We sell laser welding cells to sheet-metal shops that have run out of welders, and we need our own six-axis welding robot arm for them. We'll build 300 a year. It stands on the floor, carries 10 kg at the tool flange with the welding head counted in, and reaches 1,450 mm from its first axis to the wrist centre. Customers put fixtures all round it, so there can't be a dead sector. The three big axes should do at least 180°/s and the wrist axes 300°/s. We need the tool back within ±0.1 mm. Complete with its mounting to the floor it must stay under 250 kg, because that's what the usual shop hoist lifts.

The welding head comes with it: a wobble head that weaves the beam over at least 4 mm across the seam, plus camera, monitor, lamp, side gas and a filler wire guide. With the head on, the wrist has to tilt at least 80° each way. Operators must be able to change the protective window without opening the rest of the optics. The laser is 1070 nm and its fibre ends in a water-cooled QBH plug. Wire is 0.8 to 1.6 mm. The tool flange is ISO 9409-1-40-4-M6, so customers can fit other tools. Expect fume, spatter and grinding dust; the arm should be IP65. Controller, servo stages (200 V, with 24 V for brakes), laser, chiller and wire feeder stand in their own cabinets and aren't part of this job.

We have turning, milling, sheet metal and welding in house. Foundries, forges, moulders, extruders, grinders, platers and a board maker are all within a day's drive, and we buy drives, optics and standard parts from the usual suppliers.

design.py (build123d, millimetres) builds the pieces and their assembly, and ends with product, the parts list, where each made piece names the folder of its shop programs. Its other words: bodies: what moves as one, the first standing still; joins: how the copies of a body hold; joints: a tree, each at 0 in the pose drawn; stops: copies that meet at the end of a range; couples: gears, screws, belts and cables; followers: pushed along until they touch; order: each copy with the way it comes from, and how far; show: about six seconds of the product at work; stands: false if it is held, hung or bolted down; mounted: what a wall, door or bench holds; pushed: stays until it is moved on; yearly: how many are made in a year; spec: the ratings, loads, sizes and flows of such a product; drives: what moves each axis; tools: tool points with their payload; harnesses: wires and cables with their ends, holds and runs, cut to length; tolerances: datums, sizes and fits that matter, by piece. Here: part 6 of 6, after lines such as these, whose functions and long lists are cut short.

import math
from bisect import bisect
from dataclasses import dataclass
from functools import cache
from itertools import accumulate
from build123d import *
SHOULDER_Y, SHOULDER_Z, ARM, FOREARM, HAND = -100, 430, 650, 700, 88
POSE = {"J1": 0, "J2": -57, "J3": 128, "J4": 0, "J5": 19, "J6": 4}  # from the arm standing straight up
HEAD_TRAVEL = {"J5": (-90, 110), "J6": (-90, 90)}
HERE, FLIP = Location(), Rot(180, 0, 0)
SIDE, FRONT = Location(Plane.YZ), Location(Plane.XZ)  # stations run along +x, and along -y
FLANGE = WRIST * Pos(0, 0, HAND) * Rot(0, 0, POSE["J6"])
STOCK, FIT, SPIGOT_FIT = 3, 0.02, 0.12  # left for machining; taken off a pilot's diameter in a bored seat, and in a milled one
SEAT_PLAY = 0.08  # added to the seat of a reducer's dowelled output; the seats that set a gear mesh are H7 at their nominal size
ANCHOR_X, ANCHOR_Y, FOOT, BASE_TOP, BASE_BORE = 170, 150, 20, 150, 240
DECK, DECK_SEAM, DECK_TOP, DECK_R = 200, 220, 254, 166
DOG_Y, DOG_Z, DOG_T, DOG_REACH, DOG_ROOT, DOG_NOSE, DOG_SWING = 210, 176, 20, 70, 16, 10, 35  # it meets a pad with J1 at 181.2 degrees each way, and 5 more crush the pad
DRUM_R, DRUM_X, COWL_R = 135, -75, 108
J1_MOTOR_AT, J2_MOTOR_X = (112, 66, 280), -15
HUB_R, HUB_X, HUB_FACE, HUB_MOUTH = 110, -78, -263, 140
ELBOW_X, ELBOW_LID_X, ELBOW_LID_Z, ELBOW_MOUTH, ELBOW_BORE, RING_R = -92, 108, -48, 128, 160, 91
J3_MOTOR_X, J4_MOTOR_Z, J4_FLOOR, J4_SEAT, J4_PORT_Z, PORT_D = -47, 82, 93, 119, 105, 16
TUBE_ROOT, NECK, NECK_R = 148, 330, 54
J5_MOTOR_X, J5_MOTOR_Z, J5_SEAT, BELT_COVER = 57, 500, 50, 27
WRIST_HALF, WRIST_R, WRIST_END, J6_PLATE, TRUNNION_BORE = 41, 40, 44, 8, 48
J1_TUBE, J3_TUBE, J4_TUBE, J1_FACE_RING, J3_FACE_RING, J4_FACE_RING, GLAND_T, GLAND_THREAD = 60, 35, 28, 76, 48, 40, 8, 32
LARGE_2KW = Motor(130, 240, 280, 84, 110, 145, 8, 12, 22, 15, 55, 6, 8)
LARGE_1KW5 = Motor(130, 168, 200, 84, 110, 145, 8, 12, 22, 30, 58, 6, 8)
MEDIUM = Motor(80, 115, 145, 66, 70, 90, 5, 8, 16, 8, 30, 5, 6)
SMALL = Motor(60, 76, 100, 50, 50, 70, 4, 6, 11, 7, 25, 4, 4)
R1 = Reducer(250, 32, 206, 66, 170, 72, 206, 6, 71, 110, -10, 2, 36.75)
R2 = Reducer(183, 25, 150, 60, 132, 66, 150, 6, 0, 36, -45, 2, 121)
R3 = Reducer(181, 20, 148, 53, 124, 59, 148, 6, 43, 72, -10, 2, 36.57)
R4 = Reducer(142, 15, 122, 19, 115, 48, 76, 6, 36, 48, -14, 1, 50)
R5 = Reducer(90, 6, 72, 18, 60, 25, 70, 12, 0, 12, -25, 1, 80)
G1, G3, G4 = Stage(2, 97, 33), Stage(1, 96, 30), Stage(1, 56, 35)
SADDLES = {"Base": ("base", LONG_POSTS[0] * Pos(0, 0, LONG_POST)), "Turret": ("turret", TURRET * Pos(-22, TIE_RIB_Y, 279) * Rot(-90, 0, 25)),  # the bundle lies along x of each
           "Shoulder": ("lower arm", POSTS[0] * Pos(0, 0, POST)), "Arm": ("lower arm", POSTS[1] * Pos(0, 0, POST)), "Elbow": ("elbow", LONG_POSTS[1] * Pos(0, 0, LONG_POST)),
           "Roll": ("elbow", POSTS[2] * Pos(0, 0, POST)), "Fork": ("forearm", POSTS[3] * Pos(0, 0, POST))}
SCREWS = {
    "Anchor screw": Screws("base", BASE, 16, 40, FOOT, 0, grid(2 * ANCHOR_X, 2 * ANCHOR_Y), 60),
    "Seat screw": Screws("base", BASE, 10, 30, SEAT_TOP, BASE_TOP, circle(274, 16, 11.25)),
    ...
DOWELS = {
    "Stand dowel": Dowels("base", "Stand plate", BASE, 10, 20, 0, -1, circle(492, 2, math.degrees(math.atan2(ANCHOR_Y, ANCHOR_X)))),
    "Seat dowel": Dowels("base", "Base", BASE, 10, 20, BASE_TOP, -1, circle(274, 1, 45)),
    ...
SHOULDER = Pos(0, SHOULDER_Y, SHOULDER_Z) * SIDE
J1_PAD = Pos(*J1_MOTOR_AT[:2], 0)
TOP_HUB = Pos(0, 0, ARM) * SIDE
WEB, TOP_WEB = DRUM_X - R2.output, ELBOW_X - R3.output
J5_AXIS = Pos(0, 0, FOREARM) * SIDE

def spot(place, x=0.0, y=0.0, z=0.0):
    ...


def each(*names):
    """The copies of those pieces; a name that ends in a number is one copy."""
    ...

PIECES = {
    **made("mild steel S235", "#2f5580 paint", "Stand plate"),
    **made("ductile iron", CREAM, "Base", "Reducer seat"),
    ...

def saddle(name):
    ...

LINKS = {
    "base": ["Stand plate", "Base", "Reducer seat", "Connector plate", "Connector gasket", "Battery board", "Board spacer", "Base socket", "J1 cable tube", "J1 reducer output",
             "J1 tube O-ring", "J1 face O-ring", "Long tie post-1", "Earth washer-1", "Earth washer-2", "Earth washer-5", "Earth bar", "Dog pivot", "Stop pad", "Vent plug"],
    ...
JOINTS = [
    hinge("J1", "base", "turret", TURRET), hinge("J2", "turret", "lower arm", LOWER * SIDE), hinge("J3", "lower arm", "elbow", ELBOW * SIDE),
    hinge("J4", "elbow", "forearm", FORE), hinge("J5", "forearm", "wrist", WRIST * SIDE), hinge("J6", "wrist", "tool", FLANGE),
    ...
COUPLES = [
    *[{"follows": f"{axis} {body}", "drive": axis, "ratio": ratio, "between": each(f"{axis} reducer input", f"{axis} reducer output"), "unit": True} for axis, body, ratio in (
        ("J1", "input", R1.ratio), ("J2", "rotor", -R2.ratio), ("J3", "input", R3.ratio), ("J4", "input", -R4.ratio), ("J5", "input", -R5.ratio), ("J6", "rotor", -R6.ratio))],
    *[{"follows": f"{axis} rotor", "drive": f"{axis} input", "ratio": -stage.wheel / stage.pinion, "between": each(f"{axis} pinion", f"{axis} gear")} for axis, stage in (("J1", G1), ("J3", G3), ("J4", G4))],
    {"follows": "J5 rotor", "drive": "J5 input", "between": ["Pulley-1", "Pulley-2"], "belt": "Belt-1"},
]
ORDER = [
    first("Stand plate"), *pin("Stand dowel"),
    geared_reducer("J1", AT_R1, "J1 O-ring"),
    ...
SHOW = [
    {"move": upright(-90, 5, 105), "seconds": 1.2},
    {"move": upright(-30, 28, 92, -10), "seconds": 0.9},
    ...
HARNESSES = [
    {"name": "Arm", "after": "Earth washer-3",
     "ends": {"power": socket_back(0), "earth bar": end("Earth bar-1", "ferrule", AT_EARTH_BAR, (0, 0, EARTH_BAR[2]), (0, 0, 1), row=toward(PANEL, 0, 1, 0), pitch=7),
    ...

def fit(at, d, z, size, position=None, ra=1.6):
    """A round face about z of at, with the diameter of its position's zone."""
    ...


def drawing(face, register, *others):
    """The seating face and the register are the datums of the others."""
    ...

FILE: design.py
# With h7 spigots, fits and positions move a spur stage's centres by 0.11 at worst; its backlash is gone at 0.16. The two seats of J2, and those of J5, are in line within 0.02
# Registers over 100, which the boring head cannot take, are finished by circular milling and each is gauged
TOLERANCES = {
    "Base": drawing((-128, 0, BASE_TOP), fit(HERE, BASE_BORE, BASE_TOP - 4, "H9")),
    "Reducer seat": drawing((-128, 0, BASE_TOP), fit(HERE, BASE_BORE - SPIGOT_FIT, BASE_TOP - 4, "h9"), fit(HERE, R1.output_d + SEAT_PLAY, DECK - R1.output + 2, "JS8", 0.06)),
    "Turret": drawing((-124, 0, DECK), fit(HERE, R1.spigot_d, DECK + 3, "H7"), fit(J1_PAD, LARGE_1KW5.spigot, J1_MOTOR_AT[2] - 3, "H7", 0.06),
                      fit(SHOULDER, R2.spigot_d, DRUM_X + 3, "H7", 0.02), fit(SHOULDER, LARGE_2KW.spigot, J2_MOTOR_X - 3, "H7", 0.02)),
    "Lower arm": drawing((WEB, 0, 0), fit(SIDE, R2.output_d + SEAT_PLAY, WEB + 2, "JS9"), fit(TOP_HUB, R3.output_d + SEAT_PLAY, TOP_WEB + 2, "JS9", 0.1), fit(SIDE, HUB_MOUTH, HUB_FACE + 4, "H9", 0.1)),
    "Elbow housing": drawing((ELBOW_X, 0, 80), fit(SIDE, R3.spigot_d, ELBOW_X + 3, "H7"), fit(SIDE * Pos(0, -G3.centres), MEDIUM.spigot, J3_MOTOR_X - 3, "H7", 0.04),
                             fit(HERE, ELBOW_BORE, ELBOW_MOUTH - 8, "H9", 0.1)),
    "J4 housing": drawing((-50, 0, J4_SEAT), fit(HERE, R4.spigot_d + FIT, J4_SEAT - 3, "H7"), fit(Pos(0, G4.centres), SMALL.spigot, J4_MOTOR_Z + 2, "H7", 0.06),
                          fit(HERE, ELBOW_BORE - SPIGOT_FIT, ELBOW_MOUTH - 8, "h9", 0.06)),
    "J4 hub": drawing((-35, 0, J4_SEAT + R4.output), fit(HERE, R4.output_d + FIT, J4_SEAT + R4.output - 2, "H7"), fit(HERE, 136 - SPIGOT_FIT, TUBE_ROOT + 2, "h9", 0.06)),
    "Forearm tube": drawing((-75, 0, TUBE_ROOT), fit(HERE, 136, TUBE_ROOT + 2, "H9")),
    "Fork": drawing((J5_SEAT, 0, FOREARM + 38), fit(J5_AXIS, R5.body_d, J5_SEAT - 3, "H7"), fit(J5_AXIS, TRUNNION_BORE, 3 - J5_SEAT, "H7", 0.02)),
    "Wrist housing": drawing((J5_SEAT + R5.flange - R5.output, 0, 26), fit(SIDE, R5.output_d, J5_SEAT + R5.flange - R5.output + 3, "H7"), fit(SIDE, 47 + FIT, 4 - WRIST_HALF, "H7", 0.02)),
    "Trunnion": drawing((-25, 0, 0), fit(HERE, TRUNNION_BORE - FIT, -3, "h6"), fit(HERE, 35.01, WRIST_HALF - J5_SEAT - 3, "js6", 0.01)),
    **{f"{axis} cable tube": drawing((-d / 2 - 3, 0, 0), fit(HERE, d - SPIGOT_FIT, 80, "h8", ra=0.4)) for axis, d in (("J1", J1_TUBE), ("J3", J3_TUBE), ("J4", J4_TUBE))},
}

product = {
    "name": "Six-axis laser welding robot arm",
    "yearly": 300,
    "pieces": PIECES,
    "bodies": {body: each(*names, *[n for n, s in (SCREWS | DOWELS).items() if s.body == body], *[saddle(n) for n, (on, _) in SADDLES.items() if on == body]) for body, names in LINKS.items()},
    # The lip seals and the m6 dowels are drawn at their bores' sizes, without their oversize
    "joins": [*[[f"{a}-1", f"{b}-1", "press"] for a, b in (("J1 lip seal", "Turret"), ("J2 lip seal", "Turret"), ("J3 lip seal", "Elbow housing"), ("J4 lip seal", "J4 housing"), ("Shoulder lip seal", "Lower arm"),
                                                            ("Wrist bearing inner ring", "Trunnion"), ("Flange dowel", "Tool flange"), ("Zero hole plug", "Fork"), ("J5 cable tube", "Wrist housing"),
                                                            *[(f"{axis} pinion", f"{axis} rotor") for axis in ("J1", "J3", "J4")])],
              *[[copy, f"{p.piece}-1", "press"] for name, p in DOWELS.items() for copy in each(name)],
              *[[cap, "Elbow housing-1", "press"] for cap in each("Port cap")], ["Fold mirror-1", "Mirror holder-1", "glue"]],
    "joints": JOINTS,
    "couples": COUPLES,
    "followers": [{"joint": "stop dog", "between": ["Stop dog-1", "Striker-1"], "pushed": True}],
    "stops": [{"joint": "stop dog", "at": way * DOG_SWING, "between": ["Stop dog-1", f"Stop pad-{k}"]} for k, way in ((1, -1), (2, 1))],
    "drives": [{"joint": axis, "by": each(f"{axis} motor", f"{axis} rotor"), "rated": rated, "peak": peak, "speed": speed, "brake": True} for axis, rated, peak, speed in (
        ("J1", 410, 1200, 250), ("J2", 600, 1500, 250), ("J3", 225, 660, 215), ("J4", 35, 98, 365), ("J5", 34, 74, 380), ("J6", 11, 33, 700))],
    "tools": [{"on": "Tool flange-1", "at": spot(FLANGE), "payload_kg": 10, "limits": {axis: [end - POSE[axis] for end in ends] for axis, ends in HEAD_TRAVEL.items()}}],  # the head's own mass counts toward it
    "stands": False,
    "mounted": ["Stand plate-1"],
    "order": ORDER,
    "harnesses": HARNESSES,
    "show": SHOW,
    "tolerances": TOLERANCES,
    # Estimates: 174 kg for the arm, 7 kg for the head, 34 kg for the stand's plate, 5 kg for wiring and hoses and 1 kg for the floor anchors.
    "spec": {"grams": 221000, "mates": [["Tool flange-1", "PCD 40"]]},
}
